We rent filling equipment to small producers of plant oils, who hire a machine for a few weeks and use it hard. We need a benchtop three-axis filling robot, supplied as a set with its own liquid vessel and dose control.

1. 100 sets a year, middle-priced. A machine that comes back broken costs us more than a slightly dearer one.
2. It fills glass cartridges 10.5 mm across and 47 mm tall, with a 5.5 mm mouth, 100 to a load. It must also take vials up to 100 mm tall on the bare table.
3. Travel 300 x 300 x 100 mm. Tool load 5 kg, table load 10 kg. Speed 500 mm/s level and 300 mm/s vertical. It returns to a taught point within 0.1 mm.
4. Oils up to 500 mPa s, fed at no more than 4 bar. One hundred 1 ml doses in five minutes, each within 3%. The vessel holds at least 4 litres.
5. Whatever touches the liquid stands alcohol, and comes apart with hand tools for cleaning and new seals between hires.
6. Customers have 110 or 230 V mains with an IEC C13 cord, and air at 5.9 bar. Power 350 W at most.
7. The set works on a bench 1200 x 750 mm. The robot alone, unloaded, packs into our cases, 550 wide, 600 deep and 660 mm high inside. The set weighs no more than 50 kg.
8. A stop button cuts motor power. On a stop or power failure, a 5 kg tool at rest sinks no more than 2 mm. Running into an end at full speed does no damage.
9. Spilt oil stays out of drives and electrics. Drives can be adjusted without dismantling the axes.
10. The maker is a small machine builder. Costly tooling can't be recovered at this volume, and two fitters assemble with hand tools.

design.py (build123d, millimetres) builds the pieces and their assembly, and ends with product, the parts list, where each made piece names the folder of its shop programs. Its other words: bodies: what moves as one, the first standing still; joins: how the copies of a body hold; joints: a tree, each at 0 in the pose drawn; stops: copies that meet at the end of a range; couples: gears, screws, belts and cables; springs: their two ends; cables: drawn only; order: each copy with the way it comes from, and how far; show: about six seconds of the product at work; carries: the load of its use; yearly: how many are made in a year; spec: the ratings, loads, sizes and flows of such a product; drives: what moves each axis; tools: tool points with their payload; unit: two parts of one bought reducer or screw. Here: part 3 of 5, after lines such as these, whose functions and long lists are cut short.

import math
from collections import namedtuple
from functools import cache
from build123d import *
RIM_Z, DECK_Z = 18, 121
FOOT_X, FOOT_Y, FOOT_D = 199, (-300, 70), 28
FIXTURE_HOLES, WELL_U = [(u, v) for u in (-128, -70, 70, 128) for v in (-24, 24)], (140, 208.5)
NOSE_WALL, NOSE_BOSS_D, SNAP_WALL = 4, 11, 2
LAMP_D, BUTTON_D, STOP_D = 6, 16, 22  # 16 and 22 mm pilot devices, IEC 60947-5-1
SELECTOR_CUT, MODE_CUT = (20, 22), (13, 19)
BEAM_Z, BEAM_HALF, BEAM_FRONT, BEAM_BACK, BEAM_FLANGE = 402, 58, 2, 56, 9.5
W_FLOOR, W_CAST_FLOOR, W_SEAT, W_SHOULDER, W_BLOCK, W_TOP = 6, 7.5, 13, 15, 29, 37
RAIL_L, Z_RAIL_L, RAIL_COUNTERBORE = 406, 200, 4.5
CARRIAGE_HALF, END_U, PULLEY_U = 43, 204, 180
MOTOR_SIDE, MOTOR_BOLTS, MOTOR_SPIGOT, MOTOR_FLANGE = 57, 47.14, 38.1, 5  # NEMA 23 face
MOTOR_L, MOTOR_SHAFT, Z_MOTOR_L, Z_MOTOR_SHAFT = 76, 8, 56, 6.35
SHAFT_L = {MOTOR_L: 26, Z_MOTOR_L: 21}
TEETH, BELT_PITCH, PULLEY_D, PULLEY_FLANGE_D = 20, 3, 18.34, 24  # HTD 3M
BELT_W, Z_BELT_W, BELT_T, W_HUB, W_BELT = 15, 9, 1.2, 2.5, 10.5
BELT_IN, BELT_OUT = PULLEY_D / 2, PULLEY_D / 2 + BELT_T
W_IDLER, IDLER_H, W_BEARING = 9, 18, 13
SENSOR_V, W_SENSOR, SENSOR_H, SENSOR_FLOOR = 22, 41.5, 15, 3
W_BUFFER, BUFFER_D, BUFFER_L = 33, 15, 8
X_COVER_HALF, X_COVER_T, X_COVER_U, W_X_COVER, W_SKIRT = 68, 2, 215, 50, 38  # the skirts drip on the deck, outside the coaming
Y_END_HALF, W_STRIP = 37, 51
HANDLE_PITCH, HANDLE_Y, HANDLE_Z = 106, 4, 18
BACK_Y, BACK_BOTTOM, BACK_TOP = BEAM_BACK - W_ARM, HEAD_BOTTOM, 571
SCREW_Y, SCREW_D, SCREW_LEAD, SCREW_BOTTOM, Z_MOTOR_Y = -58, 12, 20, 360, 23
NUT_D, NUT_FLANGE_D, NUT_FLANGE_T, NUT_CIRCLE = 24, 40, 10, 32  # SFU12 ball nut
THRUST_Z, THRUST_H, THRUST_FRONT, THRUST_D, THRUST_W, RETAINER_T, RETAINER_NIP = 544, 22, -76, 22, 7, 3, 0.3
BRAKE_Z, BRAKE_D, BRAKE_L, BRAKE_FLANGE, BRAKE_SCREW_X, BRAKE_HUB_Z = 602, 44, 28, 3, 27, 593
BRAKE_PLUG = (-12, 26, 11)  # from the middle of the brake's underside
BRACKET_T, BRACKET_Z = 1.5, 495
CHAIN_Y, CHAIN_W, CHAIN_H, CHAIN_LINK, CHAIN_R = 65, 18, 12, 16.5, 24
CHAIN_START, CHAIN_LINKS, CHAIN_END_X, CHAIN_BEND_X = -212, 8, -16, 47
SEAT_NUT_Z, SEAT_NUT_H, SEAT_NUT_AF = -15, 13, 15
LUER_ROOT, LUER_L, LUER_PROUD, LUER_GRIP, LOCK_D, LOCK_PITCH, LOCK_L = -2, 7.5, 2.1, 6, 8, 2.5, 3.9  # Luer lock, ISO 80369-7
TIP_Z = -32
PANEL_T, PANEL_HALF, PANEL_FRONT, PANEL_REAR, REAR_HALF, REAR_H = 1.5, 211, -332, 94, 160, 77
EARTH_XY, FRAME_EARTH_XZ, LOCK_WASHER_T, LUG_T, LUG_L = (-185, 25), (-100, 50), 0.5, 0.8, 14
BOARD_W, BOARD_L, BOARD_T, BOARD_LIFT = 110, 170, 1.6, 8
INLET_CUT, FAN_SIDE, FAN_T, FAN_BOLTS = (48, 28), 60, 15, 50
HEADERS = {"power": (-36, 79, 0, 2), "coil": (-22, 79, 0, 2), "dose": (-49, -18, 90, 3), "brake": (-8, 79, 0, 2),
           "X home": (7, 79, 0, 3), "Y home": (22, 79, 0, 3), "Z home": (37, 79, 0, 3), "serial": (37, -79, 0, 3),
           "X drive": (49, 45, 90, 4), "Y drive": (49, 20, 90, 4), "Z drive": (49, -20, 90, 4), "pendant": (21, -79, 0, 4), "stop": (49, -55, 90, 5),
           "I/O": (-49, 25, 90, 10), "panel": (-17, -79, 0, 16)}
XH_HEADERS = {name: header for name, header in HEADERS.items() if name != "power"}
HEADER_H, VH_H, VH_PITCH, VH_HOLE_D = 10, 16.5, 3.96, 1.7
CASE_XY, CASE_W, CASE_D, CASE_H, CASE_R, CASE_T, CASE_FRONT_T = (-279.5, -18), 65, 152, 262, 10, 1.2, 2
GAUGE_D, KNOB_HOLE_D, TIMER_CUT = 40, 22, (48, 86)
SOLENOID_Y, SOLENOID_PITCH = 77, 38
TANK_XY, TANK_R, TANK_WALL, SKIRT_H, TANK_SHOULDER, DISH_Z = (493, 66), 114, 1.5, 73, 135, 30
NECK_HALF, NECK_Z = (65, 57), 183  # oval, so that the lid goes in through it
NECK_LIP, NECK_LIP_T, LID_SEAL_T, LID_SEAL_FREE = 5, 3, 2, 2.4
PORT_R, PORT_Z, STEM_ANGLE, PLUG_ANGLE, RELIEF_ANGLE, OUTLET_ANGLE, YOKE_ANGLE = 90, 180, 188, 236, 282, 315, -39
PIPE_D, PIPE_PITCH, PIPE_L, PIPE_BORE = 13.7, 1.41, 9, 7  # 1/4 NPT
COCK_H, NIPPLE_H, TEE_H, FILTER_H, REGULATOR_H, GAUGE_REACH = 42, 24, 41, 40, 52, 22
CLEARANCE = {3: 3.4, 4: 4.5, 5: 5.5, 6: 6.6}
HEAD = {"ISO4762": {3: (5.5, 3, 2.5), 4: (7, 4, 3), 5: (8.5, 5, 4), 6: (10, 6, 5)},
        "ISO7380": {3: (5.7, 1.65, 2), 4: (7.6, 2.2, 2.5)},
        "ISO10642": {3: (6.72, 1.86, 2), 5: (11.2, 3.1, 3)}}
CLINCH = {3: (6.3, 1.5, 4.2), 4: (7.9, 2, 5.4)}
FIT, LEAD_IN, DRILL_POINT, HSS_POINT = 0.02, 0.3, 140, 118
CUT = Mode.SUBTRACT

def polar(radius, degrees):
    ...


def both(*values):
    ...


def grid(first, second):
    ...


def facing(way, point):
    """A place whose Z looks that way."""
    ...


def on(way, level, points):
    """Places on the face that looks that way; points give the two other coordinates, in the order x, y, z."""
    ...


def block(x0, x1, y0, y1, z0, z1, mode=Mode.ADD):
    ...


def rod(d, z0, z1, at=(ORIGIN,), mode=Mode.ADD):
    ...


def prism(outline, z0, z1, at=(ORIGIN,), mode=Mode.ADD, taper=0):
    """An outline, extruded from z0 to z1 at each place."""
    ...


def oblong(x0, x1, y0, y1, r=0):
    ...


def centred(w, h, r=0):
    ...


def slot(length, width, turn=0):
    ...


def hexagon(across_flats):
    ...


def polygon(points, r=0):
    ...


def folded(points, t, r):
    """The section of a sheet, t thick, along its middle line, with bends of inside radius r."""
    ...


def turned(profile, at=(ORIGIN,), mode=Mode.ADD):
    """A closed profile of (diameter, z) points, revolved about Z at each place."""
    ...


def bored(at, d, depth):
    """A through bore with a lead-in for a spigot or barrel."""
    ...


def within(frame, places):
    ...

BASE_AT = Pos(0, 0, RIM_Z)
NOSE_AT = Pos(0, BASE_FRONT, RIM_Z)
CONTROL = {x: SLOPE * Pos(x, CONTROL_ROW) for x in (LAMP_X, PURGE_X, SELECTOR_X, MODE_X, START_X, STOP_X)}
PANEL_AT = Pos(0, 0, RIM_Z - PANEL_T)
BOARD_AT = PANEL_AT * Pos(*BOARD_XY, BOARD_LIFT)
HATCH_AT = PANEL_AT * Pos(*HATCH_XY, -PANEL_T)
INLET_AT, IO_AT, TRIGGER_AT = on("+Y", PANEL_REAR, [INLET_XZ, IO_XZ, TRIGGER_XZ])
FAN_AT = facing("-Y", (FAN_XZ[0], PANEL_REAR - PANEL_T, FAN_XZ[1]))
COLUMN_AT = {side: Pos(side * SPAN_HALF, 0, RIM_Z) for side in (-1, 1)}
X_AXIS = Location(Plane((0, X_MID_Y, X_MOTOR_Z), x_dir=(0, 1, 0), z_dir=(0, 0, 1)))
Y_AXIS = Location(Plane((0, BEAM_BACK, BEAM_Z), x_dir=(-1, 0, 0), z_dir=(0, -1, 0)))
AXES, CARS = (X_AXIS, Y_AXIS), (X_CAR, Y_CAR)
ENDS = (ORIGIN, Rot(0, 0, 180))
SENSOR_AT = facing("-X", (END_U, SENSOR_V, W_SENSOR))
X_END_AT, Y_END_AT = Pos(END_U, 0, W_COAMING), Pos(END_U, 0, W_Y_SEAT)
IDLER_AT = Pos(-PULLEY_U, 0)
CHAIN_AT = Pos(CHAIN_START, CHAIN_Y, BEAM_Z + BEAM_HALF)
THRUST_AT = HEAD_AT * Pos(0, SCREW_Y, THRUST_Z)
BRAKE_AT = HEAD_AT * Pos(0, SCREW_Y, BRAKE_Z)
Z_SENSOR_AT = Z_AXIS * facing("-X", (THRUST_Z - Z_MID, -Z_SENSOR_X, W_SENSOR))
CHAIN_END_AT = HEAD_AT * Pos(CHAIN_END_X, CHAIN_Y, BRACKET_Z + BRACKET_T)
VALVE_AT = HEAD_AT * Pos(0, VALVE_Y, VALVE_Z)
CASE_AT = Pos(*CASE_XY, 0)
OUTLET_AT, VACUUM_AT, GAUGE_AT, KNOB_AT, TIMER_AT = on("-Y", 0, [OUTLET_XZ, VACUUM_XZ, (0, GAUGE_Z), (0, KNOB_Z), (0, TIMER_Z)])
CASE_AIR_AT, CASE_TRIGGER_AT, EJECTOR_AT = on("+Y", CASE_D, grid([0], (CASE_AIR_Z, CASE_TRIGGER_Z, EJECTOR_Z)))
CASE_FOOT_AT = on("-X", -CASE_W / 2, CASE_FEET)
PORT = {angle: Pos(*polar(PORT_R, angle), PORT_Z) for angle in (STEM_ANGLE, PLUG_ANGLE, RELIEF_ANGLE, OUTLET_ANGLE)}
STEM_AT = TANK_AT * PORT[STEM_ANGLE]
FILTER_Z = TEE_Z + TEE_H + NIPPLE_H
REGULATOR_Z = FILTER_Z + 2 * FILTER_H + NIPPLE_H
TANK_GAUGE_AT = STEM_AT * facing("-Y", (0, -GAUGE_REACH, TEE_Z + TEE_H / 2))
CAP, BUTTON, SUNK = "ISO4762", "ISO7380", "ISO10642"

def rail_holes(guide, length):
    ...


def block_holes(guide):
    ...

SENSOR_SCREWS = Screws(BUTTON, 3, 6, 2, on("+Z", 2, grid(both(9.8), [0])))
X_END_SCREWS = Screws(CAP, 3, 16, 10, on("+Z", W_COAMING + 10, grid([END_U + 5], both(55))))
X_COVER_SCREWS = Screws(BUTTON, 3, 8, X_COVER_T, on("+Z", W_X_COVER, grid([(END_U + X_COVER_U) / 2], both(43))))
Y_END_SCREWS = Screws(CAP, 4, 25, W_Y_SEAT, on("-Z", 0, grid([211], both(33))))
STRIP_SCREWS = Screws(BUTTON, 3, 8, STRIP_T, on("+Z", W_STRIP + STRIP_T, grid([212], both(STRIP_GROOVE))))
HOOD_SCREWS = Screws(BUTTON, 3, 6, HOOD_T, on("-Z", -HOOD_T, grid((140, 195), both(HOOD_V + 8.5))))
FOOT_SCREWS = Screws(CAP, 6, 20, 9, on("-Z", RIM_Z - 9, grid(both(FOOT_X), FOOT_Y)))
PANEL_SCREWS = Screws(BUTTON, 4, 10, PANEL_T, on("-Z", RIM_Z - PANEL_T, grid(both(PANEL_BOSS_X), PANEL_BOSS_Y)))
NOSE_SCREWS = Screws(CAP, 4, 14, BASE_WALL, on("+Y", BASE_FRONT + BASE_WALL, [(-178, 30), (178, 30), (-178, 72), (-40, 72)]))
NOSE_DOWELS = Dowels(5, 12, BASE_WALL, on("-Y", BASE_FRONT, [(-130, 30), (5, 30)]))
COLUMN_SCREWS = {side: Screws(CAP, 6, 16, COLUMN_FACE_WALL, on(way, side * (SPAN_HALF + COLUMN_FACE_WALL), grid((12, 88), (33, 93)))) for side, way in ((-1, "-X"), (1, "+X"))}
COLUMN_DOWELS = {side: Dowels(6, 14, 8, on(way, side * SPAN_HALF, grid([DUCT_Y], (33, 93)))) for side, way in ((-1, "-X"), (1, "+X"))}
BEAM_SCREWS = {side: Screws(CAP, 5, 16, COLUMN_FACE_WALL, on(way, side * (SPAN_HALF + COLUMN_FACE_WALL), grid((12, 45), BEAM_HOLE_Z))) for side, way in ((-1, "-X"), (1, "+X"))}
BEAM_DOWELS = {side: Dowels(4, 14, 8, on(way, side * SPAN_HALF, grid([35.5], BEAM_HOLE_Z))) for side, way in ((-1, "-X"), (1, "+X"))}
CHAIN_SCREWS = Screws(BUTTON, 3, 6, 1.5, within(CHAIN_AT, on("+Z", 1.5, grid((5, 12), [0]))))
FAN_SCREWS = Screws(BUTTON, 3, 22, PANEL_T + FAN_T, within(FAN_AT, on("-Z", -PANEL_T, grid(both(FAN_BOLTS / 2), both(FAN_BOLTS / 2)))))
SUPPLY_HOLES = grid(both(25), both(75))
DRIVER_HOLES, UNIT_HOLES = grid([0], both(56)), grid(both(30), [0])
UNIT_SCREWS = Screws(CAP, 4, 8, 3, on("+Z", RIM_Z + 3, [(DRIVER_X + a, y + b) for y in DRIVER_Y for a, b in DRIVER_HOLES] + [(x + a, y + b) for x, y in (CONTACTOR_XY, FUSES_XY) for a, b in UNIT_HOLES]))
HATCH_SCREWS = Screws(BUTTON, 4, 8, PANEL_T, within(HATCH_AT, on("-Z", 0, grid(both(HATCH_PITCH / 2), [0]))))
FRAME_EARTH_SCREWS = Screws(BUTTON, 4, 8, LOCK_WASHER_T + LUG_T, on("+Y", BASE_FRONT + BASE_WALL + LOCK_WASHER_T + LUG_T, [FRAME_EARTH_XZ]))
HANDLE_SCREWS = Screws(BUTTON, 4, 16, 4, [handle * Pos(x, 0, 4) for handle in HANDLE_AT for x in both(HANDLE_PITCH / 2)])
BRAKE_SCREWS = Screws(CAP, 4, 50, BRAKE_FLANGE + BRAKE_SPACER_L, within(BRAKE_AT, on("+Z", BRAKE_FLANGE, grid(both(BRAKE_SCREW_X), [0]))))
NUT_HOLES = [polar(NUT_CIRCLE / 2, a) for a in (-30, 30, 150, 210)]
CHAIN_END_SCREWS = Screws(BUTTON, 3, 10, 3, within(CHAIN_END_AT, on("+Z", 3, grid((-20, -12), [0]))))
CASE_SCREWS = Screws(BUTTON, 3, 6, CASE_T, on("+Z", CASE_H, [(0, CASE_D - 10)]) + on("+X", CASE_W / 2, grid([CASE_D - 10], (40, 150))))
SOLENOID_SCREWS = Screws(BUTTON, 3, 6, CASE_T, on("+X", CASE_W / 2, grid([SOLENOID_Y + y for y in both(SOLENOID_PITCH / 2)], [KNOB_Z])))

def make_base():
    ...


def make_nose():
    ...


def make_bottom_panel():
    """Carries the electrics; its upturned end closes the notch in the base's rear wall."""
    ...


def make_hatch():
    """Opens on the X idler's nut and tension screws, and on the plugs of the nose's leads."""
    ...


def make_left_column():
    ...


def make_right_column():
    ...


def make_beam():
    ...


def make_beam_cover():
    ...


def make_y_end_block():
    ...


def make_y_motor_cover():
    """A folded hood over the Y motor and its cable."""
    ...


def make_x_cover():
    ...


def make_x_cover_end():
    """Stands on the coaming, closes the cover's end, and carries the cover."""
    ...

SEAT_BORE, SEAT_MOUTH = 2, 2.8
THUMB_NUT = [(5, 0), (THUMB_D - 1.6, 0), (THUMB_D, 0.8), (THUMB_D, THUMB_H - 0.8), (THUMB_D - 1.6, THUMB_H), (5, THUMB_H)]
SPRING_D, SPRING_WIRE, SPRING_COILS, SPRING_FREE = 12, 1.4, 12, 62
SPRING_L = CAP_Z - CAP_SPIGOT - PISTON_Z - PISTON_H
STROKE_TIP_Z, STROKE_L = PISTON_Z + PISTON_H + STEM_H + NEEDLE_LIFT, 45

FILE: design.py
@cache
def make_thumb_nut():
    with BuildPart() as p:
        turned(THUMB_NUT)
    return p.part


@cache
def make_valve_spring():
    with BuildPart() as p:
        rod(SPRING_D, 0, SPRING_L)
        rod(SPRING_D - 2 * SPRING_WIRE, 0, SPRING_L, mode=CUT)
    return p.part


# ---------------------------------------------------------------- dose controller's case

FRONT_FACE = facing("-Y", (0, 0, 0))
SEAM = 0.2


def case_outline(inset):
    return oblong(inset - CASE_W / 2, CASE_W / 2 - inset, inset, CASE_H - inset, CASE_R + CASE_T - inset)


@cache
def make_case_sleeve():
    with BuildPart() as p:
        prism(case_outline(0), -CASE_D, 0, [FRONT_FACE])
        prism(case_outline(CASE_T), -CASE_D, 0, [FRONT_FACE], CUT)
        block(-SEAM / 2, SEAM / 2, 0, CASE_D, 0, CASE_T, CUT)
        CASE_SCREWS.clear()
        SOLENOID_SCREWS.clear()
        rod(4.5, -CASE_T, 0, CASE_FOOT_AT, CUT)
    return p.part


@cache
def make_case_front():
    t = CASE_FRONT_T
    with BuildPart() as p:
        prism(case_outline(CASE_T), -t, 0, [FRONT_FACE])
        for at, d in ((OUTLET_AT, 12), (VACUUM_AT, 8), (GAUGE_AT, GAUGE_D), (KNOB_AT, KNOB_HOLE_D)):
            rod(d + 0.2, -t, 0, [at], CUT)
        prism(centred(*TIMER_CUT, 1), -t, 0, [TIMER_AT], CUT)
    return p.part


@cache
def make_case_back():
    """Two flanges take the case's screws."""
    t, skin = CASE_T, CASE_D - CASE_T / 2
    top, side, reach = CASE_H - 1.5 * t, CASE_W / 2 - 1.5 * t, CASE_D - 16
    with BuildPart() as p:
        prism(oblong(t + 0.3 - CASE_W / 2, side - 2.5, t + 0.3, top - 2.5, CASE_R), -CASE_D, t - CASE_D, [FRONT_FACE])
        prism(folded([(skin, top - 9), (skin, top), (reach, top)], t, t), -16, 16, [facing("+X", (0, 0, 0))])
        prism(folded([(side - 9, skin), (side, skin), (side, reach)], t, t), 16, CASE_H - 16)
        for at, d in ((CASE_AIR_AT, 12), (CASE_TRIGGER_AT, 8), (EJECTOR_AT, 8)):
            rod(d + 0.2, -t, 0, [at], CUT)
        rod(CLINCH[3][2], -2 * t, 0, CASE_SCREWS.places(), CUT)
    return p.part


# ---------------------------------------------------------------- standard parts


@cache
def make_screw(standard, d, length):
    head, high, key = HEAD[standard][d]
    shank = [(0, -length), (0.77 * d, -length), (d, 0.12 * d - length)]
    top = {CAP: [(d, 0), (head, 0), (head, 0.9 * high), (0.9 * head, high), (0, high)],
           BUTTON: [(d, 0), (head, 0), (head, 0.15 * high), (0.85 * head, 0.6 * high), (0.55 * head, high), (0, high)],
           SUNK: [(d, -high), (head, 0), (0, 0)]}[standard]
    with BuildPart() as p:
        turned(shank + top)
        prism(hexagon(key), top[-1][1], top[-1][1] - 0.55 * high, mode=CUT)
    return p.part


@cache
def make_dowel(d, length):
    with BuildPart() as p:
        turned([(0, 0), (0.8 * d, 0), (d, 0.1 * d), (d, length - 0.1 * d), (0.8 * d, length), (0, length)])
    return p.part


@cache
def make_set_screw():
    with BuildPart() as p:
        turned([(0, -4), (2.3, -4), (3, -3.64), (3, 0), (0, 0)])
        prism(hexagon(1.5), -1.5, 0, mode=CUT)
    return p.part


@cache
def make_stroke_screw():
    with BuildPart() as p:
        rod(5, -STROKE_L, 0)
    return p.part


@cache
def make_nut(d, across_flats, height):
    with BuildPart() as p:
        prism(hexagon(across_flats), 0, height)
        rod(d, 0, height, mode=CUT)
    return p.part


@cache
def make_lock_nut():
    """M3, with a nylon insert."""
    with BuildPart() as p:
        add(make_nut(3, 5.5, 2.4))
        turned([(3, 2.4), (5.2, 2.4), (4.4, 4), (3, 4)])
    return p.part


@cache
def make_ring(bore, outside, height):
    with BuildPart() as p:
        turned([(bore, 0), (outside, 0), (outside, height), (bore, height)])
    return p.part


@cache
def make_clinch_nut(d):
    body, high, shank = CLINCH[d]
    with BuildPart() as p:
        turned([(d, -0.9), (shank, -0.9), (shank, 0), (body, 0), (body, high), (d, high)])
    return p.part


@cache
def make_o_ring(bore, cord):
    with BuildPart() as p:
        Torus((bore + cord) / 2, cord / 2)
    return p.part


@cache
def make_foot():
    with BuildPart() as p:
        high, under = RIM_Z - PANEL_T, RIM_Z - FOOT_SCREWS.grip
        turned([(12, 0), (FOOT_D - 6, 0), (FOOT_D - 3, 2), (FOOT_D, high), (6.4, high), (6.4, under), (12, under)])
    return p.part


# ---------------------------------------------------------------- guides and drives


@cache
def make_rail(guide, length):
    with BuildPart() as p:
        half, holes = guide.rail_w / 2, [Pos(u, 0) for u in rail_holes(guide, length)]
        block(-length / 2, length / 2, -half, half, 0, guide.rail_h)
        rod(2, -length / 2, length / 2, on("+X", 0, grid(both(half), [guide.rail_h - 2.5])), CUT)
        turned([(0, 0), (3.5, 0), (3.5, guide.rail_h - RAIL_COUNTERBORE), (6, guide.rail_h - RAIL_COUNTERBORE), (6, guide.rail_h), (0, guide.rail_h)], holes, CUT)
    return p.part


@cache
def make_guide_block(guide):
    with BuildPart() as p:
        under, long, wide = guide.height / 4, guide.block_l / 2, guide.block_w / 2
        block(-long, long, 0.3 - wide, wide - 0.3, under, guide.height - 0.4)
        block(6 - long, long - 6, -wide, wide, under, guide.height)
        block(-long, long, -guide.rail_w / 2 - 0.03, guide.rail_w / 2 + 0.03, 0, guide.rail_h + 0.03, CUT)
        rod(3, -4, 0, on("+Z", guide.height, block_holes(guide)), CUT)
    return p.part


PLUG_DEPTH = {MOTOR_L: 64, Z_MOTOR_L: 28}  # from the motor's face to the middle of its socket


@cache
def make_motor(length, shaft):
    with BuildPart() as p:
        half, bolts = MOTOR_SIDE / 2, on("+Z", 0, grid(both(MOTOR_BOLTS / 2), both(MOTOR_BOLTS / 2)))
        prism(centred(MOTOR_SIDE, MOTOR_SIDE, 4), -length, 0)
        prism(centred(18, 18, 4), -length, -MOTOR_FLANGE, [Pos(*xy) for xy in grid(both(half), both(half))], CUT)
        rod(MOTOR_SPIGOT, 0, 1.6)
        rod(4.5, -MOTOR_FLANGE, 0, bolts, CUT)
        block(-10, 10, half, half + 9, -PLUG_DEPTH[length] - 7, 7 - PLUG_DEPTH[length])
        rod(shaft + 0.05, -length, 1.6, mode=CUT)
        rod(32.6, 12 - length, -12, mode=CUT)
    return p.part


@cache
def make_rotor(length, shaft):
    with BuildPart() as p:
        rod(shaft, 1 - length, SHAFT_L[length])
        rod(32, 12.1 - length, -12.1)
        block(shaft / 2 - 0.5, shaft, -shaft, shaft, 3, SHAFT_L[length], CUT)
    return p.part


@cache
def make_screw_brake():
    """Stands on two spacers above the screw's pulley, and holds the screw whether the belt is whole or not."""
    x, y, z = BRAKE_PLUG
    with BuildPart() as p:
        rod(BRAKE_D, 0, BRAKE_L)
        prism(slot(2 * BRAKE_SCREW_X + 14, 14), 0, BRAKE_FLANGE)
        block(x - 4, x + 4, 14, y, z - 3, z + 3)  # socket
        rod(13, 0, BRAKE_L, mode=CUT)
        BRAKE_SCREWS.clear(BRAKE_AT, reach=BRAKE_FLANGE)
    return p.part


@cache
def make_brake_hub():
    """Thinner than the screw's pulley, so that the Z belt slips over it."""
    with BuildPart() as p:
        turned([(Z_MOTOR_SHAFT, 0), (16, 0), (16, 7), (12, 7), (12, 26), (Z_MOTOR_SHAFT, 26)])
        rod(3, 0, 8, [facing(way, (0, 0, SET_SCREW_Z)) for way in SET_SCREW_WAYS], CUT)
    return p.part


SET_SCREW_Z, SET_SCREW_WAYS = 3.3, ("+X", "+Y")


def toothed_rim(z, belt_w, bore, flange=PULLEY_FLANGE_D):
    """Twenty grooves between two flanges; without flanges they run right through."""
    top, flanged = z + belt_w + 2, flange > PULLEY_D
    turned([(bore, z), (PULLEY_D, z), (PULLEY_D, top + 1), (bore, top + 1)])
    rod(1.9, z, top + 1, [Pos(*polar(BELT_IN - 0.3, 360 * k / TEETH)) for k in range(TEETH)], CUT)
    for low in (z, top) * flanged:
        turned([(bore, low), (flange, low), (flange, low + 1), (bore, low + 1)])


@cache
def make_pulley(belt_w, bore, flange=PULLEY_FLANGE_D):
    hub = W_IDLER - W_HUB
    with BuildPart() as p:
        turned([(bore, 0), (16, 0), (16, hub), (bore, hub)])
        toothed_rim(hub, belt_w, bore, flange)
        rod(3, 0, 8, [facing(way, (0, 0, SET_SCREW_Z)) for way in SET_SCREW_WAYS], CUT)
    return p.part


def set_screws(pulleys, bore):
    """One bears on the shaft's flat, the other on its round."""
    seats = [facing(way, (0, 0, SET_SCREW_Z)) * Pos(0, 0, bore / 2 - flat + 4) for way, flat in zip(SET_SCREW_WAYS, (0.5, 0))]
    return [pulley * seat * make_set_screw() for pulley in pulleys for seat in seats]


@cache
def make_idler():
    with BuildPart() as p:
        toothed_rim(0, BELT_W, 9.5)
        bored(on("+Z", IDLER_H, [(0, 0)]), 11 - FIT / 2, IDLER_H + W_IDLER - W_BEARING)  # seat of two 685 bearings
    return p.part


@cache
def make_belt(centres, width):
    with BuildPart() as p:
        prism(slot(centres + 2 * BELT_OUT, 2 * BELT_OUT), 0, width)
        prism(slot(centres + 2 * BELT_IN, 2 * BELT_IN), 0, width, mode=CUT)
    return p.part


SCREW_THREAD = (THRUST_Z + 2 * THRUST_W + 3 - SCREW_BOTTOM, THRUST_Z + 2 * THRUST_W + 10 - SCREW_BOTTOM)


@cache
def make_ball_screw():
    with BuildPart() as p:
        shoulder, top = THRUST_Z - SCREW_BOTTOM, BRAKE_HUB_Z + 25 - SCREW_BOTTOM
        turned([(0, 0), (SCREW_D - 2, 0), (SCREW_D, 1), (SCREW_D, shoulder), (8, shoulder), (8, SCREW_THREAD[1]), (Z_MOTOR_SHAFT, SCREW_THREAD[1]), (Z_MOTOR_SHAFT, top), (0, top)])
        block(-5, 5, 0.5 - Z_MOTOR_SHAFT / 2, -5, BACK_TOP + 3 - SCREW_BOTTOM, top, CUT)
    return p.part


@cache
def make_ball_nut():
    with BuildPart() as p:
        turned([(SCREW_D + 0.1, -35), (NUT_D, -35), (NUT_D, 0), (NUT_FLANGE_D, 0), (NUT_FLANGE_D, NUT_FLANGE_T), (SCREW_D + 0.1, NUT_FLANGE_T)])
        prism(centred(50, 30), -35, NUT_FLANGE_T, mode=Mode.INTERSECT)
        rod(4.5, 0, NUT_FLANGE_T, [Pos(*xy) for xy in NUT_HOLES], CUT)
    return p.part


@cache
def make_buffer():
    with BuildPart() as p:
        turned([(0, -5), (4, -5), (4, 0), (BUFFER_D, 0), (BUFFER_D, BUFFER_L - 0.5), (BUFFER_D - 1, BUFFER_L), (0, BUFFER_L)])
    return p.part


PLUG_HEAD = 1.2


@cache
def make_blanking_plug():
    with BuildPart() as p:
        d = CLEARANCE[6] + 0.3
        turned([(0, -7), (d - 1, -7), (d, -6), (d, 0), (9, 0), (8, PLUG_HEAD), (0, PLUG_HEAD)])
    return p.part

@cache
def make_home_sensor():
    """Its beam lies 2 inside the slot's mouth: the flag breaks it at the end of the travel, 10 short of the slot's floor."""
    with BuildPart() as p:
        prism(slot(25.6, 6), 0, SENSOR_SCREWS.grip)
        block(-6.7, 6.7, -3, 3, 0, SENSOR_H)
        block(-3, 3, -3, 3, SENSOR_FLOOR, SENSOR_H, CUT)
        SENSOR_SCREWS.clear()
    return p.part


@cache
def make_drag_chain():
    """The links at the chain's fixed end."""
    length, half = CHAIN_LINKS * CHAIN_LINK, CHAIN_W / 2
    with BuildPart() as p:
        block(0, length, -half, half, 0, CHAIN_H)
        block(0, length, 3 - half, half - 3, CHAIN_SCREWS.grip, CHAIN_H - 1.5, CUT)
        block(0, CHAIN_LINK, 3 - half, half - 3, CHAIN_SCREWS.grip, CHAIN_H, CUT)
        joints = [Pos(k * CHAIN_LINK, 0) for k in range(2, CHAIN_LINKS)]
        prism(centred(6, CHAIN_W - 6), CHAIN_H - 1.5, CHAIN_H, joints, CUT)
        prism(centred(0.8, 1.6), 0, CHAIN_H, [joint * Pos(0, y) for joint in joints for y in both(half)], CUT)
        CHAIN_SCREWS.clear(CHAIN_AT)
    return p.part


CHAIN_FIXED_X, CHAIN_LOW = CHAIN_START + CHAIN_LINKS * CHAIN_LINK, BEAM_Z + BEAM_HALF + CHAIN_H / 2
CHAIN_HIGH = CHAIN_LOW + 2 * CHAIN_R


@cache
def make_chain_end():
    middle, half = CHAIN_HIGH - BRACKET_Z - BRACKET_T, CHAIN_W / 2
    with BuildPart() as p:
        block(-24, 0, -half, half, 0, CHAIN_END_SCREWS.grip)
        block(-7, 0, -half, half, 0, middle + CHAIN_H / 2)
        block(-7, 0, 3 - half, half - 3, middle - 4.5, middle + 4.5, CUT)
        CHAIN_END_SCREWS.clear(CHAIN_END_AT)
    return p.part


# ---------------------------------------------------------------- electrics


def snap_in(w, h, depth, panel):
    """A body behind the panel, with a barbed spring arm on two sides."""
    prism(centred(w - 0.2, h - 0.2, 1.7), -depth, 0)
    for side in (-1, 1):
        edge = side * (w / 2 - 0.1)
        prism(oblong(edge - side * 1.8, edge + side, -3.5, 3.5), -panel - 9, -0.5, mode=CUT)
        arm = [(edge, -panel - 9), (edge + side * 0.6, -panel), (edge, -panel), (edge, -1), (edge - side * 0.7, -1), (edge - side * 0.7, -panel - 9)]
        prism(polygon(arm), -3, 3, [FRONT_FACE])


SUPPLY_TERMINALS, DRIVER_TERMINALS, CONTACTOR_H, FUSES_H = (100, 20), (-32, 28), 47, 28  # where leads land: offset, height


@cache
def make_power_supply():
    with BuildPart() as p:
        block(-57.5, 57.5, -107.5, 107.5, 0, 30)
        block(-52, 52, SUPPLY_TERMINALS[0] - 8, 107.5, SUPPLY_TERMINALS[1], 30, CUT)
        prism(slot(50, 4), 28, 30, [Pos(0, y) for y in range(-90, 0, 9)], CUT)
        rod(4, 0, 6, [Pos(*xy) for xy in SUPPLY_HOLES], CUT)
    return p.part


@cache
def make_driver():
    with BuildPart() as p:
        block(-37.5, 37.5, -59, 59, 0, UNIT_SCREWS.grip)
        block(-26, 37.5, -52, 52, 0, 34)
        for y in both(24):
            block(-37.5, -26, y - 20, y + 20, 0, DRIVER_TERMINALS[1])
        prism(slot(80, 3, 90), 32, 34, [Pos(x, 0) for x in range(-12, 32, 7)], CUT)
        rod(4.5, 0, UNIT_SCREWS.grip, [Pos(*xy) for xy in DRIVER_HOLES], CUT)
    return p.part


@cache
def make_contactor():
    with BuildPart() as p:
        prism(centred(68, 20, 4), 0, UNIT_SCREWS.grip)
        prism(centred(51, 34, 2), 0, CONTACTOR_H)
        rod(4.5, 0, UNIT_SCREWS.grip, [Pos(*xy) for xy in UNIT_HOLES], CUT)
    return p.part


@cache
def make_fuse_block():
    with BuildPart() as p:
        prism(centred(68, 18, 4), 0, UNIT_SCREWS.grip)
        prism(centred(51, 18, 2), 0, FUSES_H)
        rod(4.5, 0, UNIT_SCREWS.grip, [Pos(*xy) for xy in UNIT_HOLES], CUT)
    return p.part


LUG_BARREL = 3.6


@cache
def make_earth_lug():
    with BuildPart() as p:
        prism(oblong(0, LUG_L, -1.5, 1.5), 0, LUG_T)
        rod(8, 0, LUG_T)
        rod(LUG_BARREL, LUG_L / 2, LUG_L, on("+X", 0, [(0, LUG_BARREL / 2 + 0.1)]))
        rod(4.3, 0, LUG_T, mode=CUT)
    return p.part


INLET_DEPTH = 50


@cache
def make_mains_inlet():
    with BuildPart() as p:
        prism(centred(INLET_CUT[0] + 4, INLET_CUT[1] + 4, 2), 0, 2)
        snap_in(*INLET_CUT, INLET_DEPTH, PANEL_T)
        prism(polygon([(-20, -12), (-8, -12), (-3, -7), (-3, 7), (-8, 12), (-20, 12)]), -14, 2, mode=CUT)  # IEC 60320 C14
        prism(centred(4, 2), -14, -2, [Pos(-14, -7), Pos(-14, 7), Pos(-9, 0)])
        block(8, 19, -9, 9, 2, 6)
    return p.part


@cache
def make_fan():
    with BuildPart() as p:
        prism(centred(FAN_SIDE, FAN_SIDE, 4), 0, FAN_T)
        rod(FAN_SIDE - 3, 0, FAN_T, mode=CUT)
        rod(24, 0, FAN_T - 1)
        prism(oblong(10, 29.5, -1.5, 1.5), 0, 2, [Rot(0, 0, 45 + 90 * k) for k in range(4)])
        prism(oblong(10, 27, -0.5, 0.5), -5.5, 5.5, [Rot(0, 0, 360 * k / 7) * Pos(0, 0, 8) * Rot(45, 0, 0) for k in range(7)])
        FAN_SCREWS.clear(FAN_AT)
    return p.part


def dsub_face(pitch, inset):
    half = pitch / 2 - 3.5 - inset
    return polygon([(-half, 4.2 - inset), (half, 4.2 - inset), (half - 1.4, inset - 4.2), (1.4 - half, inset - 4.2)], 2 - inset)


DSUB_DEPTH = 9


@cache
def make_dsub_shell(pitch):
    with BuildPart() as p:
        prism(centred(pitch + 6, 12.5, 1), 0, 1)
        prism(centred(pitch - 6, 10.5, 2), -DSUB_DEPTH, 0)
        prism(dsub_face(pitch, 0), 1, 6)
        prism(dsub_face(pitch, 0.5), 1, 6, mode=CUT)
        rod(3.2, 0, 1, [Pos(x, 0) for x in both(pitch / 2)], CUT)
    return p.part


@cache
def make_dsub_insert(pitch, ways):
    with BuildPart() as p:
        prism(dsub_face(pitch, 0.5), 1, 6.2)
        rod(1.1, 2, 6.2, [Pos(1.385 * (k - (ways - 1) / 2), -1.42 if k % 2 else 1.42) for k in range(ways)], CUT)
    return p.part


POST_STUD = 6


@cache
def make_jack_post():
    """Holds a D-sub's flange, and takes its plug's 4-40 screw."""
    with BuildPart() as p:
        prism(hexagon(4.75), 1, 6)
        rod(3, 1 - POST_STUD, 1)
        rod(2.8, 2, 6, mode=CUT)
    return p.part


JACK_DEPTH = 12


@cache
def make_jack():
    with BuildPart() as p:
        turned([(0, -JACK_DEPTH), (8, -JACK_DEPTH), (8, 0), (11, 0), (11, 2), (8, 2), (8, 8), (6, 8), (6, 2), (0, 2)])
    return p.part


@cache
def make_header(ways):
    """A keyed header with its plug, 2.5 pitch."""
    with BuildPart() as p:
        half = 1.25 * (ways - 1) + 2.45
        block(-half, half, -2.9, 2.9, 0, 7)
        block(0.8 - half, half - 0.8, -2, 2, 7, HEADER_H)
        block(1.5 - half, half - 1.5, 2.1, 2.9, 3, 7, CUT)
    return p.part


def make_power_header():
    """JST VH, two ways: the header with its plug, and the latch behind them."""
    with BuildPart() as p:
        half = VH_PITCH / 2 + 1.95
        block(-half, half, -4.8, 2, 0, VH_H)
        block(1.2 - half, half - 1.2, 2, 3.7, 0, 9.4)
        block(1.2 - half, half - 1.2, 3.2, 5.7, 5, VH_H)
    return p.part


LAMP_DEPTH, BUTTON_DEPTH, STOP_DEPTH, SELECTOR_DEPTH, MODE_DEPTH = 12, 22, 36, 22, 17


@cache
def make_power_lamp():
    with BuildPart() as p:
        turned([(0, -LAMP_DEPTH), (LAMP_D, -LAMP_DEPTH), (LAMP_D, 0), (7.5, 0), (7, 1.2), (5, 1.2), (4.4, 2.6), (2.4, 3.6), (0, 3.8)])
    return p.part


def button_barrel(d, depth):
    turned([(0, 0), (d, 0), (d, -12), (d - 2, -12), (d - 2, -depth), (0, -depth)])


@cache
def make_purge_switch():
    with BuildPart() as p:
        rod(18.5, 0, 7)
        button_barrel(BUTTON_D, BUTTON_DEPTH)
    return p.part


@cache
def make_purge_cap():
    with BuildPart() as p:
        rod(15, 7, 9.5)
        fillet(p.edges().sort_by(Axis.Z)[-1], 1)
    return p.part


@cache
def make_start_switch():
    with BuildPart() as p:
        prism(centred(18.5, 24, 1), 0, 7)
        button_barrel(BUTTON_D, BUTTON_DEPTH)
    return p.part


@cache
def make_start_cap():
    with BuildPart() as p:
        prism(centred(15, 20.5, 1), 7, 9.5, taper=5)
    return p.part


@cache
def make_stop_switch():
    with BuildPart() as p:
        turned([(0, 1), (27, 1), (27, 6), (22, 8), (0, 8)])
        rod(STOP_D, 0, 1)
        button_barrel(STOP_D, STOP_DEPTH)
    return p.part


@cache
def make_stop_mushroom():
    with BuildPart() as p:
        turned([(0, 8), (20, 8), (20, 11), (29, 11), (29, 19), (26, 21), (16, 22.5), (0, 23)])
    return p.part


@cache
def make_selector():
    """Two thumbwheels, BCD."""
    with BuildPart() as p:
        prism(centred(SELECTOR_CUT[0] + 3, SELECTOR_CUT[1] + 3, 1), 0, 2)
        snap_in(*SELECTOR_CUT, SELECTOR_DEPTH, SNAP_WALL)
        prism(centred(5, 6), 1, 2, [Pos(x, 0) for x in both(4.5)], CUT)
        prism(centred(5, 3.5, 0.5), 2, 4, [Pos(*xy) for xy in grid(both(4.5), both(8))])
    return p.part


@cache
def make_mode_switch():
    with BuildPart() as p:
        prism(centred(MODE_CUT[0] + 2.5, MODE_CUT[1] + 2.5, 1), 0, 2)
        snap_in(*MODE_CUT, MODE_DEPTH, SNAP_WALL)
    return p.part


@cache
def make_mode_rocker():
    with BuildPart() as p:
        prism(polygon([(-7, 2), (7, 2), (6, 5.5), (0, 3.4), (-7, 2.6)]), -4.5, 4.5, [facing("+X", (0, 0, 0))])
    return p.part


# ---------------------------------------------------------------- work and fluid fittings


@cache
def make_cartridge():
    with BuildPart() as p:
        turned([(0, 0), (10.5, 0), (10.5, 40), (7.5, 41), (7.5, 47), (5.5, 47), (5.5, 40), (8.5, 39), (8.5, 4), (0, 4)])
    return p.part


@cache
def make_handle():
    half = HANDLE_PITCH / 2
    with BuildPart() as p:
        with BuildLine(Plane.XZ) as bow:
            FilletPolyline((10 - half, -3), (23 - half, 21), (half - 23, 21), (half - 10, -3), radius=18)
        with BuildSketch(Plane(bow.line @ 0, z_dir=bow.line % 0)):
            Circle(4)
        sweep()
        block(-half, half, -9, 9, -9, 0, CUT)
        prism(slot(23, 16), 0, HANDLE_SCREWS.grip, [Pos(x, 0) for x in both(half - 3.5)])
        rod(CLEARANCE[4], 0, HANDLE_SCREWS.grip, [Pos(x, 0) for x in both(half)], CUT)
    return p.part


ADAPTER_STUD, HUB_TOP = 2.8, SEAT_NUT_Z + LUER_ROOT - LUER_L + LUER_GRIP - TIP_Z


@cache
def make_luer_adapter():
    """A 6% cone inside a collar whose thread draws the tip on."""
    end = LUER_ROOT - LUER_L
    with BuildPart() as p:
        turned([(SEAT_BORE, ADAPTER_STUD), (5, ADAPTER_STUD), (5, 0), (9.6, 0), (9.6, end + LUER_PROUD), (LOCK_D, end + LUER_PROUD), (LOCK_D, LUER_ROOT),
                (4 + 0.06 * LUER_L, LUER_ROOT), (4, end), (SEAT_BORE, end)])
        prism(centred(2, 10), LUER_ROOT + 0.3, 0, [Pos(x, 0) for x in both(5)], CUT)  # spanner flats
    return p.part


@cache
def make_tip():
    """18 gauge, female Luer lock."""
    cone, top = HUB_TOP - LUER_GRIP, HUB_TOP
    with BuildPart() as p:
        turned([(0.84, 0), (1.27, 0), (1.27, cone - 2), (4, cone - 1.6), (6.5, cone - 0.8), (6.5, top - LOCK_L), (LOCK_D, top - LOCK_L), (LOCK_D, top),
                (3.98 + 0.06 * LUER_GRIP, top), (3.98, cone), (2, cone - 0.5), (0.84, cone - 1)])
    return p.part


INLET_L, GASKET_T, GASKET_FREE = 19, 0.5, 0.6


@cache
def make_inlet_fitting():
    with BuildPart() as p:
        turned([(3, -4), (6, -4), (6, GASKET_T), (10, GASKET_T), (10, INLET_L), (6.4, INLET_L), (6.4, 8), (3, 8)])
        for af, z0, z1 in ((12, 2, 6), (12, 9, INLET_L - 1)):
            prism(hexagon(af), z0, z1)
            rod(3 if z0 < 8 else 6.4, z0, z1, mode=CUT)
    return p.part


ELBOW_Z, ELBOW_L = 9, 19


@cache
def make_air_elbow():
    with BuildPart() as p:
        turned([(0, -4), (5, -4), (5, GASKET_T), (8.5, GASKET_T), (8.5, 3), (9.5, 3), (9.5, ELBOW_Z + 4), (7, ELBOW_Z + 5), (0, ELBOW_Z + 5)])
        outlet = on("+X", 0, [(0, ELBOW_Z)])
        turned([(0, 0), (8, 0), (8, 7), (11, 8), (11, ELBOW_L), (0, ELBOW_L)], outlet)
        rod(2.5, -4, ELBOW_Z + 1, mode=CUT)
        turned([(0, 0), (2.5, 0), (2.5, 9), (6, 9), (6, ELBOW_L), (0, ELBOW_L)], outlet, CUT)
    return p.part


# ---------------------------------------------------------------- dose controller's fittings

COUPLER_L, COUPLER_DEPTH, VACUUM_DEPTH, EJECTOR_DEPTH, SUCTION_PORT = 26, 14, 24, 45, (10, 30)


@cache
def make_air_coupler():
    with BuildPart() as p:
        prism(hexagon(15), 0, 5)
        turned([(0, -COUPLER_DEPTH), (12, -COUPLER_DEPTH), (12, 5), (14, 6), (14, 15), (9, 16), (9, COUPLER_L), (0, COUPLER_L)])
        rod(4, -COUPLER_DEPTH, COUPLER_L, mode=CUT)
    return p.part


@cache
def make_vacuum_valve():
    """The suck-back control: a needle valve that meters air to the ejector."""
    with BuildPart() as p:
        turned([(0, -VACUUM_DEPTH), (8, -VACUUM_DEPTH), (8, 0), (12, 0), (12, 2), (7, 2), (7, 4), (11, 4), (11, 11), (9.5, 12), (0, 12)])
    return p.part


@cache
def make_ejector():
    """Draws on the solenoid's exhaust, which leaves through its open diffuser whatever the knob's setting."""
    suction = on("+X", 0, [(0, -SUCTION_PORT[1])])
    with BuildPart() as p:
        turned([(0, -EJECTOR_DEPTH), (12, -EJECTOR_DEPTH), (12, -CASE_T), (8, -CASE_T), (8, 7), (0, 7)])
        rod(8, 0, SUCTION_PORT[0], suction)
        turned([(0, -EJECTOR_DEPTH), (0.5, -EJECTOR_DEPTH), (0.5, -34), (5, -34), (5, -26), (2, -24), (4.5, 7), (0, 7)], mode=CUT)
        rod(2.5, 0, SUCTION_PORT[0], suction, CUT)
    return p.part


GAUGE_DEPTH, PANEL_DIAL_Z, TANK_DIAL_Z = 24, 1, 30


@cache
def make_panel_gauge():
    with BuildPart() as p:
        turned([(0, -GAUGE_DEPTH), (GAUGE_D, -GAUGE_DEPTH), (GAUGE_D, 0), (46, 0), (46, 2), (42, 5), (38, 5), (38, PANEL_DIAL_Z), (0, PANEL_DIAL_Z)])
        for side in (-1, 1):
            edge = side * GAUGE_D / 2
            prism(oblong(edge - side * 2.2, edge + side, -2, 2), -14, -0.5, mode=CUT)
            arm = [(edge - side * 0.1, -14), (edge + side * 0.6, -CASE_FRONT_T), (edge, -CASE_FRONT_T), (edge, -1), (edge - side * 0.8, -1), (edge - side * 0.8, -14)]
            prism(polygon(arm), -1.5, 1.5, [FRONT_FACE])
    return p.part


@cache
def make_dial():
    with BuildPart() as p:
        rod(38, 0, 0.8)
        prism(oblong(14, 17.5, -0.3, 0.3), 0.5, 0.8, [Rot(0, 0, -45 + 270 * k / 14) for k in range(15)], CUT)
    return p.part


@cache
def make_pointer():
    with BuildPart() as p:
        rod(4, 0.8, 2.2)
        prism(polygon([(-6, -1), (15, -0.25), (15, 0.25), (-6, 1)]), 1.4, 2)
    return p.part


REGULATOR_DEPTH = 42


@cache
def make_dose_regulator():
    with BuildPart() as p:
        turned([(0, -REGULATOR_DEPTH), (32, -REGULATOR_DEPTH), (32, -CASE_FRONT_T), (KNOB_HOLE_D, -CASE_FRONT_T), (KNOB_HOLE_D, 6), (8, 6), (8, 18), (0, 18)])
    return p.part


@cache
def make_regulator_knob():
    with BuildPart() as p:
        turned([(33, 1), (37, 1), (37, 6), (32, 9), (30, 21), (27, 23), (0, 23), (0, 18), (7.96, 18), (7.96, 6.5), (33, 5.5)])
        rod(4, 10, 23, [Pos(*polar(16.6, 30 * k)) for k in range(12)], CUT)
    return p.part


TIMER_DEPTH, TIMER_KEYS = 24, [(-2.5, 39.5), (12, -20), (7, -35), (17, -35), (-19, -35)]


@cache
def make_timer():
    with BuildPart() as p:
        prism(centred(TIMER_CUT[0] + 10, TIMER_CUT[1] + 12, 5), 0, 1.5)
        snap_in(*TIMER_CUT, TIMER_DEPTH, CASE_FRONT_T)
        prism(oblong(-6, 8, -7, 27), 0.5, 1.5, mode=CUT)
    return p.part


@cache
def make_timer_display():
    with BuildPart() as p:
        prism(oblong(-6, 8, -7, 27), 0.5, 1.3)
    return p.part


@cache
def make_timer_key():
    with BuildPart() as p:
        turned([(0, 1.5), (7, 1.5), (6, 2.2), (0, 2.4)])
    return p.part


@cache
def make_solenoid():
    with BuildPart() as p:
        block(-25, 25, -12, 12, 0, 18)
        block(-11, 11, -42, -12, 0, 20)
        rod(3, 0, 7, [Pos(x, 0) for x in both(SOLENOID_PITCH / 2)], CUT)
    return p.part


@cache
def make_case_foot():
    with BuildPart() as p:
        turned([(0, -CASE_T - 3), (3.5, -CASE_T - 3), (5.7, -CASE_T), (4.5, -CASE_T), (4.5, 0), (13, 0), (9.5, 7), (0, 7)])
    return p.part


# ---------------------------------------------------------------- tank and its air line

NECK_AT = Rot(0, 0, YOKE_ANGLE) * Pos(-9, 0)
FOOT_RING_H, YOKE_FOOT, YOKE_TOP, YOKE_HALF, YOKE_T, LID_TOP = 8, 178, 219, 69, 4, 200
LID_SEAL_Z = NECK_Z - NECK_LIP_T - LID_SEAL_T


def vessel(inset):
    """The tank's shell, that far inside its skin: dished bottom, wall, knuckle and crown."""
    r = TANK_R - inset
    with BuildPart() as p:
        with BuildSketch(Plane.XZ):
            with BuildLine():
                ThreePointArc((0, DISH_Z + inset), (0.6 * r, 43 + inset), (r, SKIRT_H))
                wall = Line((r, SKIRT_H), (r, TANK_SHOULDER))
                knuckle = JernArc(wall @ 1, (0, 1), 34 - inset, 76)
                TangentArc(knuckle @ 1, (0, 181 - inset), tangent=knuckle % 1)
                Line((0, 181 - inset), (0, DISH_Z + inset))
            make_face()
        revolve(axis=Axis.Z)
    return p.part


def oval(inset):
    with BuildSketch() as s:
        Ellipse(*(half - inset for half in NECK_HALF))
    return s.sketch


@cache
def make_tank():
    """The neck's lip is rolled inward, and the lid seats under it."""
    with BuildPart() as p:
        prism(oval(0), 160, NECK_Z, [NECK_AT])
        fillet(p.edges().sort_by(Axis.Z)[-1], NECK_LIP_T)
        add(vessel(0))
        d = 2 * TANK_R
        turned([(d - 3, FOOT_RING_H), (d - 0.2, FOOT_RING_H), (d - 0.2, SKIRT_H - 3), (d + 2, SKIRT_H - 1), (d + 2, SKIRT_H + 1), (d - 1, SKIRT_H + 3), (d - 3, SKIRT_H + 3)])
        rod(16, TANK_R - 2.5, TANK_R + 2, [Rot(0, 0, PLUG_ANGLE + 2) * facing("+X", (0, 0, 55))], CUT)
        rod(18, -26, 0, PORT.values())
        prism(centred(6, 20), 160, YOKE_FOOT, [NECK_AT * Pos(x, 0) for x in both(YOKE_HALF)])
        grip = folded([(-54, 150), (-54, 192), (-34, 209), (34, 209), (54, 192), (54, 150)], 4, 12)
        prism(grip, 78, 92, [Rot(0, 0, 108) * facing("+X", (0, 0, 0))])
        add(vessel(TANK_WALL), mode=CUT)
        prism(oval(TANK_WALL), 150, NECK_Z - NECK_LIP_T, [NECK_AT], CUT)
        prism(oval(NECK_LIP), 150, NECK_Z, [NECK_AT], CUT)
        rod(PIPE_D, -30, 0, PORT.values(), CUT)
    return p.part


@cache
def make_foot_ring():
    d = 2 * TANK_R
    with BuildPart() as p:
        turned([(d - 16, 0), (d + 13, 0), (d + 14, 4), (d + 6, 14), (d - 0.2, 14), (d - 0.2, FOOT_RING_H), (d - 16, FOOT_RING_H)])
    return p.part


@cache
def make_lid_seal():
    with BuildPart() as p:
        prism(oval(TANK_WALL + 0.7), 0, LID_SEAL_FREE)
        prism(oval(NECK_LIP), 0, LID_SEAL_FREE, mode=CUT)
    return p.part


def lid_dome(inset):
    r = NECK_HALF[0] - NECK_LIP - 1 - inset
    with BuildPart() as p:
        with BuildSketch(Plane.XZ):
            with BuildLine():
                wall = Polyline((0, LID_TOP - inset), (0, LID_SEAL_Z - 2), (r, LID_SEAL_Z - 2), (r, NECK_Z + 3))
                bead = JernArc(wall @ 1, (0, 1), 5 - inset, 71)
                TangentArc(bead @ 1, wall @ 0, tangent=bead % 1)
            make_face()
        revolve(axis=Axis.Z)
    return p.part


@cache
def make_tank_lid():
    """Its flange lies inside the tank, so that the pressure presses it on its seal and none of that load reaches the yoke."""
    with BuildPart() as p:
        add(lid_dome(0))
        rod(2 * (NECK_HALF[0] - TANK_WALL) - 1, LID_SEAL_Z - 2, LID_SEAL_Z)
        add(lid_dome(2), mode=CUT)
        scale(by=(1, NECK_HALF[1] / NECK_HALF[0], 1))
        rod(14, LID_TOP - 12, LID_TOP - 1)
        rod(6, LID_TOP - 10, LID_TOP + 1, mode=CUT)
    return p.part


@cache
def make_yoke():
    with BuildPart() as p:
        arch = [(-YOKE_HALF, YOKE_FOOT), (-YOKE_HALF, 198), (-44, YOKE_TOP), (44, YOKE_TOP), (YOKE_HALF, 198), (YOKE_HALF, YOKE_FOOT)]
        prism(folded(arch, YOKE_T, 14), -9, 9, [FRONT_FACE])
        rod(8, YOKE_TOP - 3, YOKE_TOP + 3, mode=CUT)
    return p.part


@cache
def make_lid_screw():
    """Bears on the yoke, and draws the lid up on to its seal until the pressure takes over."""
    with BuildPart() as p:
        rod(6, LID_TOP - 8, YOKE_TOP + YOKE_T / 2)
        rod(18, YOKE_TOP + YOKE_T / 2, YOKE_TOP + 16)
        prism(slot(46, 11), YOKE_TOP + 13, YOKE_TOP + 28, taper=4)
    return p.part


def pipe_end(z=0, way=-1):
    """A 1/4 NPT male end on the shoulder at z."""
    rod(PIPE_D, z, z + way * PIPE_L)


def pipe_port(at):
    rod(PIPE_D, -PIPE_L - 1, 0, at, CUT)


@cache
def make_nipple():
    with BuildPart() as p:
        rod(PIPE_D, -PIPE_L, NIPPLE_H + PIPE_L)
        prism(hexagon(15), 7, NIPPLE_H - 7)
        rod(PIPE_BORE, -PIPE_L, NIPPLE_H + PIPE_L, mode=CUT)
    return p.part


@cache
def make_air_cock():
    with BuildPart() as p:
        pipe_end()
        rod(PIPE_D, 0, 2)
        prism(centred(20, 20, 2), 2, COCK_H)
        rod(PIPE_BORE, -PIPE_L, COCK_H, mode=CUT)
        pipe_port(on("+Z", COCK_H, [(0, 0)]))
    return p.part


@cache
def make_cock_lever():
    with BuildPart() as p:
        prism(oblong(-7, 7, 4, 36, 2), 10, 19, [FRONT_FACE], taper=4)
    return p.part


@cache
def make_tee():
    branch = on("-Y", -GAUGE_REACH, [(0, TEE_H / 2)])
    with BuildPart() as p:
        turned([(0, 0), (19, 0), (19, 6), (17, 7), (17, TEE_H - 7), (19, TEE_H - 6), (19, TEE_H), (0, TEE_H)])
        turned([(0, 0), (19, 0), (19, -6), (16.5, -7), (16.5, -GAUGE_REACH), (0, -GAUGE_REACH)], branch)
        rod(PIPE_BORE, 0, TEE_H, mode=CUT)
        rod(PIPE_BORE - 1, -GAUGE_REACH, 0, branch, CUT)
        pipe_port(on("+Z", TEE_H, [(0, 0)]) + on("-Z", 0, [(0, 0)]) + branch)
    return p.part


@cache
def make_tank_gauge():
    with BuildPart() as p:
        pipe_end()
        prism(centred(14, 14), 0, 10)
        turned([(0, 10), (38, 10), (42, 13), (43, TANK_DIAL_Z + 5), (38, TANK_DIAL_Z + 5), (38, TANK_DIAL_Z), (0, TANK_DIAL_Z)])
    return p.part


BOWL = facing("-X", (0, 0, FILTER_H / 2))


@cache
def make_filter():
    with BuildPart() as p:
        prism(centred(40, FILTER_H, 4), -16, 24, [BOWL])
        prism(centred(32, 32, 3), -19, -16, [BOWL])
        turned([(0, 24), (37, 24), (37, 32), (34, 33), (33, 78), (28, 84), (0, 84)], [BOWL])
        for turn in range(0, 360, 90):
            prism(slot(32, 6), 14.5, 20, [BOWL * Rot(0, 0, turn) * Pos(0, 0, 54) * Rot(0, 90, 0)], CUT)
        rod(PIPE_BORE, 0, FILTER_H, mode=CUT)
        pipe_port(on("+Z", FILTER_H, [(0, 0)]) + on("-Z", 0, [(0, 0)]))
    return p.part


@cache
def make_filter_drain():
    with BuildPart() as p:
        turned([(0, 84), (20, 84), (19, 91), (9, 93), (6, 93), (5, 101), (0, 101)], [BOWL])
    return p.part


@cache
def make_filter_clamp():
    with BuildPart() as p:
        block(-15, 15, -24, -20, -5, 5)
        rod(6, 22.5, 24, on("-Y", 0, grid(both(9.5), [0])), CUT)
    return p.part


BONNET = facing("-X", (0, 0, REGULATOR_H / 2))


@cache
def make_tank_regulator():
    with BuildPart() as p:
        prism(centred(48, REGULATOR_H, 6), -12, 12, [BONNET])
        rod(PIPE_BORE, 0, REGULATOR_H, mode=CUT)
        pipe_port(on("+Z", REGULATOR_H, [(0, 0)]) + on("-Z", 0, [(0, 0)]))
    return p.part


@cache
def make_bonnet():
    with BuildPart() as p:
        prism(centred(49, REGULATOR_H - 1, 6), 12, 36, [BONNET], taper=1.5)
        turned([(0, 36), (42, 36), (36, 44), (29, 48), (29, 58), (32, 59), (31, 90), (28, 93), (0, 93)], [BONNET])
    return p.part


@cache
def make_bonnet_cap():
    with BuildPart() as p:
        turned([(0, 93), (23, 93), (22, 94.5), (0, 95)], [BONNET])
    return p.part


@cache
def make_air_plug():
    with BuildPart() as p:
        pipe_end()
        turned([(0, 0), (PIPE_D, 0), (PIPE_D, 7), (11.5, 14), (11.5, 20), (8, 22), (8, 25), (11, 27), (11, 30), (7.8, 32), (7.8, 39), (0, 39)])
        prism(hexagon(15), 7, 14)
        rod(5, -PIPE_L, 39, mode=CUT)
    return p.part


@cache
def make_port_plug():
    with BuildPart() as p:
        rod(PIPE_D, -PIPE_L, 4)
        prism(hexagon(16), 4, 10)
    return p.part


@cache
def make_relief_valve():
    with BuildPart() as p:
        turned([(0, -PIPE_L), (PIPE_D, -PIPE_L), (PIPE_D, 7), (17, 7), (17, 36), (8, 37), (8, 45), (0, 45)])
        prism(hexagon(18), 19, 26)
        rod(4, -10, 10, on("+X", 0, [(0, 13)]), CUT)
    return p.part


OUTLET_H, DIP_D, DIP_BORE, DIP_STRAIGHT, DIP_GAP = 46, 6.35, 4, 60, 5.5


@cache
def make_dip_tube():
    """Bent to the middle of the dished bottom."""
    mouth = (*polar(-PORT_R, OUTLET_ANGLE), DISH_Z + TANK_WALL + DIP_GAP - PORT_Z)
    with BuildPart() as p:
        turned([(0, -PIPE_L), (PIPE_D, -PIPE_L), (PIPE_D, 34), (10, 35), (10, OUTLET_H), (0, OUTLET_H)])
        prism(hexagon(17), 10, 27)
        prism(hexagon(13), 36, 43)
        rod(DIP_BORE, -PIPE_L, OUTLET_H, mode=CUT)
        with BuildLine():
            FilletPolyline((0, 0, -PIPE_L), (0, 0, -DIP_STRAIGHT), mouth, radius=25)
        with BuildSketch(Plane.XY.offset(-PIPE_L)):
            Circle(DIP_D / 2)
            Circle(DIP_BORE / 2, mode=CUT)
        sweep()
    return p.part


# ---------------------------------------------------------------- assembly

MOTOR_AT = (X_AXIS * Pos(PULLEY_U, 0) * Rot(0, 0, 90), Y_AXIS * Pos(PULLEY_U, 0) * Rot(0, 0, 180))
PULLEY_AT = [motor * Pos(0, 0, W_HUB) for motor in MOTOR_AT]
IDLERS = [axis * IDLER_AT for axis in AXES]
IDLER_BEARINGS = [idler * Pos(0, 0, W_BEARING + z) for idler in IDLERS for z in (0, 5)]
THRUST_BEARINGS = [THRUST_AT * Pos(0, 0, z) for z in (0, THRUST_W)]
X_ENDS, Y_ENDS = within(X_AXIS, ENDS), within(Y_AXIS, ENDS)
SENSORS = [X_AXIS * SENSOR_AT, Y_AXIS * SENSOR_AT, Z_SENSOR_AT]
Z_BELT_CENTRES = Z_MOTOR_Y - SCREW_Y
ON_PANEL = {x: NOSE_AT * place for x, place in CONTROL.items()}
BEHIND = Rot(180, 0, 0)
HEADER_AT = {name: BOARD_AT * Pos(x, y, BOARD_T) * Rot(0, 0, turn) for name, (x, y, turn, _) in HEADERS.items()}
JACKS = [(TRIGGER_AT, PANEL_T), (CASE_AT * CASE_TRIGGER_AT, CASE_T)]
DIALS = [CASE_AT * GAUGE_AT * Pos(0, 0, PANEL_DIAL_Z) * Rot(0, 0, -90), TANK_GAUGE_AT * Pos(0, 0, TANK_DIAL_Z)]
FILTERS = [STEM_AT * Pos(0, 0, FILTER_Z + k * FILTER_H) for k in (0, 1)]
REGULATOR_AT = STEM_AT * Pos(0, 0, REGULATOR_Z)
# The stud is held by a nut of its own; a second nut holds the lugs of inlet, supply and frame
LUG_Z = RIM_Z + LOCK_WASHER_T + 3.2
FRAME_EARTH_AT = FRAME_EARTH_SCREWS.places(down=FRAME_EARTH_SCREWS.grip)[0]
LUGS = [Pos(*EARTH_XY, LUG_Z + k * LUG_T) * Rot(0, 0, turn) for k, turn in enumerate((0, -60, -120))] + [FRAME_EARTH_AT * Pos(0, 0, LOCK_WASHER_T) * Rot(0, 0, 180)]
EARTH_WASHERS = [Pos(*EARTH_XY, RIM_Z), Pos(*EARTH_XY, LUG_Z + 3 * LUG_T), FRAME_EARTH_AT]


def headers(ways):
    return [HEADER_AT[name] * make_header(ways) for name, header in XH_HEADERS.items() if header[3] == ways]


def behind(place, panel):
    return place * Pos(0, 0, -panel) * BEHIND


def valve(z):
    return VALVE_AT * Pos(0, 0, z)


if __name__ == "__main__":
    assembly = Compound(children=[
        # Base and bridge
        BASE_AT * make_base(),  # Base-1
        NOSE_AT * make_nose(),  # Nose-1
        *NOSE_SCREWS.copies(),  # Nose screw
        *NOSE_DOWELS.copies(),  # Nose dowel
        PANEL_AT * make_bottom_panel(),  # Bottom panel-1
        *PANEL_SCREWS.copies(),  # Panel screw
        HATCH_AT * make_hatch(),  # Hatch-1
        *HATCH_SCREWS.copies(),  # Hatch screw
        *[behind(seat, 2 * PANEL_T) * make_clinch_nut(4) for seat in HATCH_SCREWS.seats],  # Hatch nut
        *[X_AXIS * Pos(*uv, W_CAST_FLOOR) * make_blanking_plug() for uv in FIXTURE_HOLES],  # Blanking plug
        *[Pos(*xy) * make_foot() for xy in grid(both(FOOT_X), FOOT_Y)],  # Foot
        *FOOT_SCREWS.copies(),  # Foot screw
        COLUMN_AT[-1] * make_left_column(),  # Left column-1
        COLUMN_AT[1] * make_right_column(),  # Right column-1
        *[copy for side in (-1, 1) for copy in COLUMN_SCREWS[side].copies()],  # Column screw
        *[copy for side in (-1, 1) for copy in COLUMN_DOWELS[side].copies()],  # Column dowel
        Y_AXIS * make_beam(),  # Beam-1
        *[copy for side in (-1, 1) for copy in BEAM_SCREWS[side].copies()],  # Beam screw
        *[copy for side in (-1, 1) for copy in BEAM_DOWELS[side].copies()],  # Beam dowel
        Y_AXIS * Pos(0, 0, W_STRIP) * make_beam_cover(),  # Beam cover-1
        *STRIP_SCREWS.copies(*Y_ENDS),  # Beam cover screw

        *[end * Y_END_AT * make_y_end_block() for end in Y_ENDS],  # Y end block
        *Y_END_SCREWS.copies(*Y_ENDS),  # Y end screw
        Y_AXIS * make_y_motor_cover(),  # Y motor cover-1
        *HOOD_SCREWS.copies(Y_AXIS),  # Motor cover screw
        X_AXIS * Pos(0, 0, W_X_COVER) * make_x_cover(),  # X cover-1
        *X_COVER_SCREWS.copies(*X_ENDS),  # X cover screw
        *[end * X_END_AT * make_x_cover_end() for end in X_ENDS],  # X cover end
        *X_END_SCREWS.copies(*X_ENDS),  # X end screw
        CHAIN_AT * make_drag_chain(),  # Drag chain-1
        *CHAIN_SCREWS.copies(),  # Chain screw
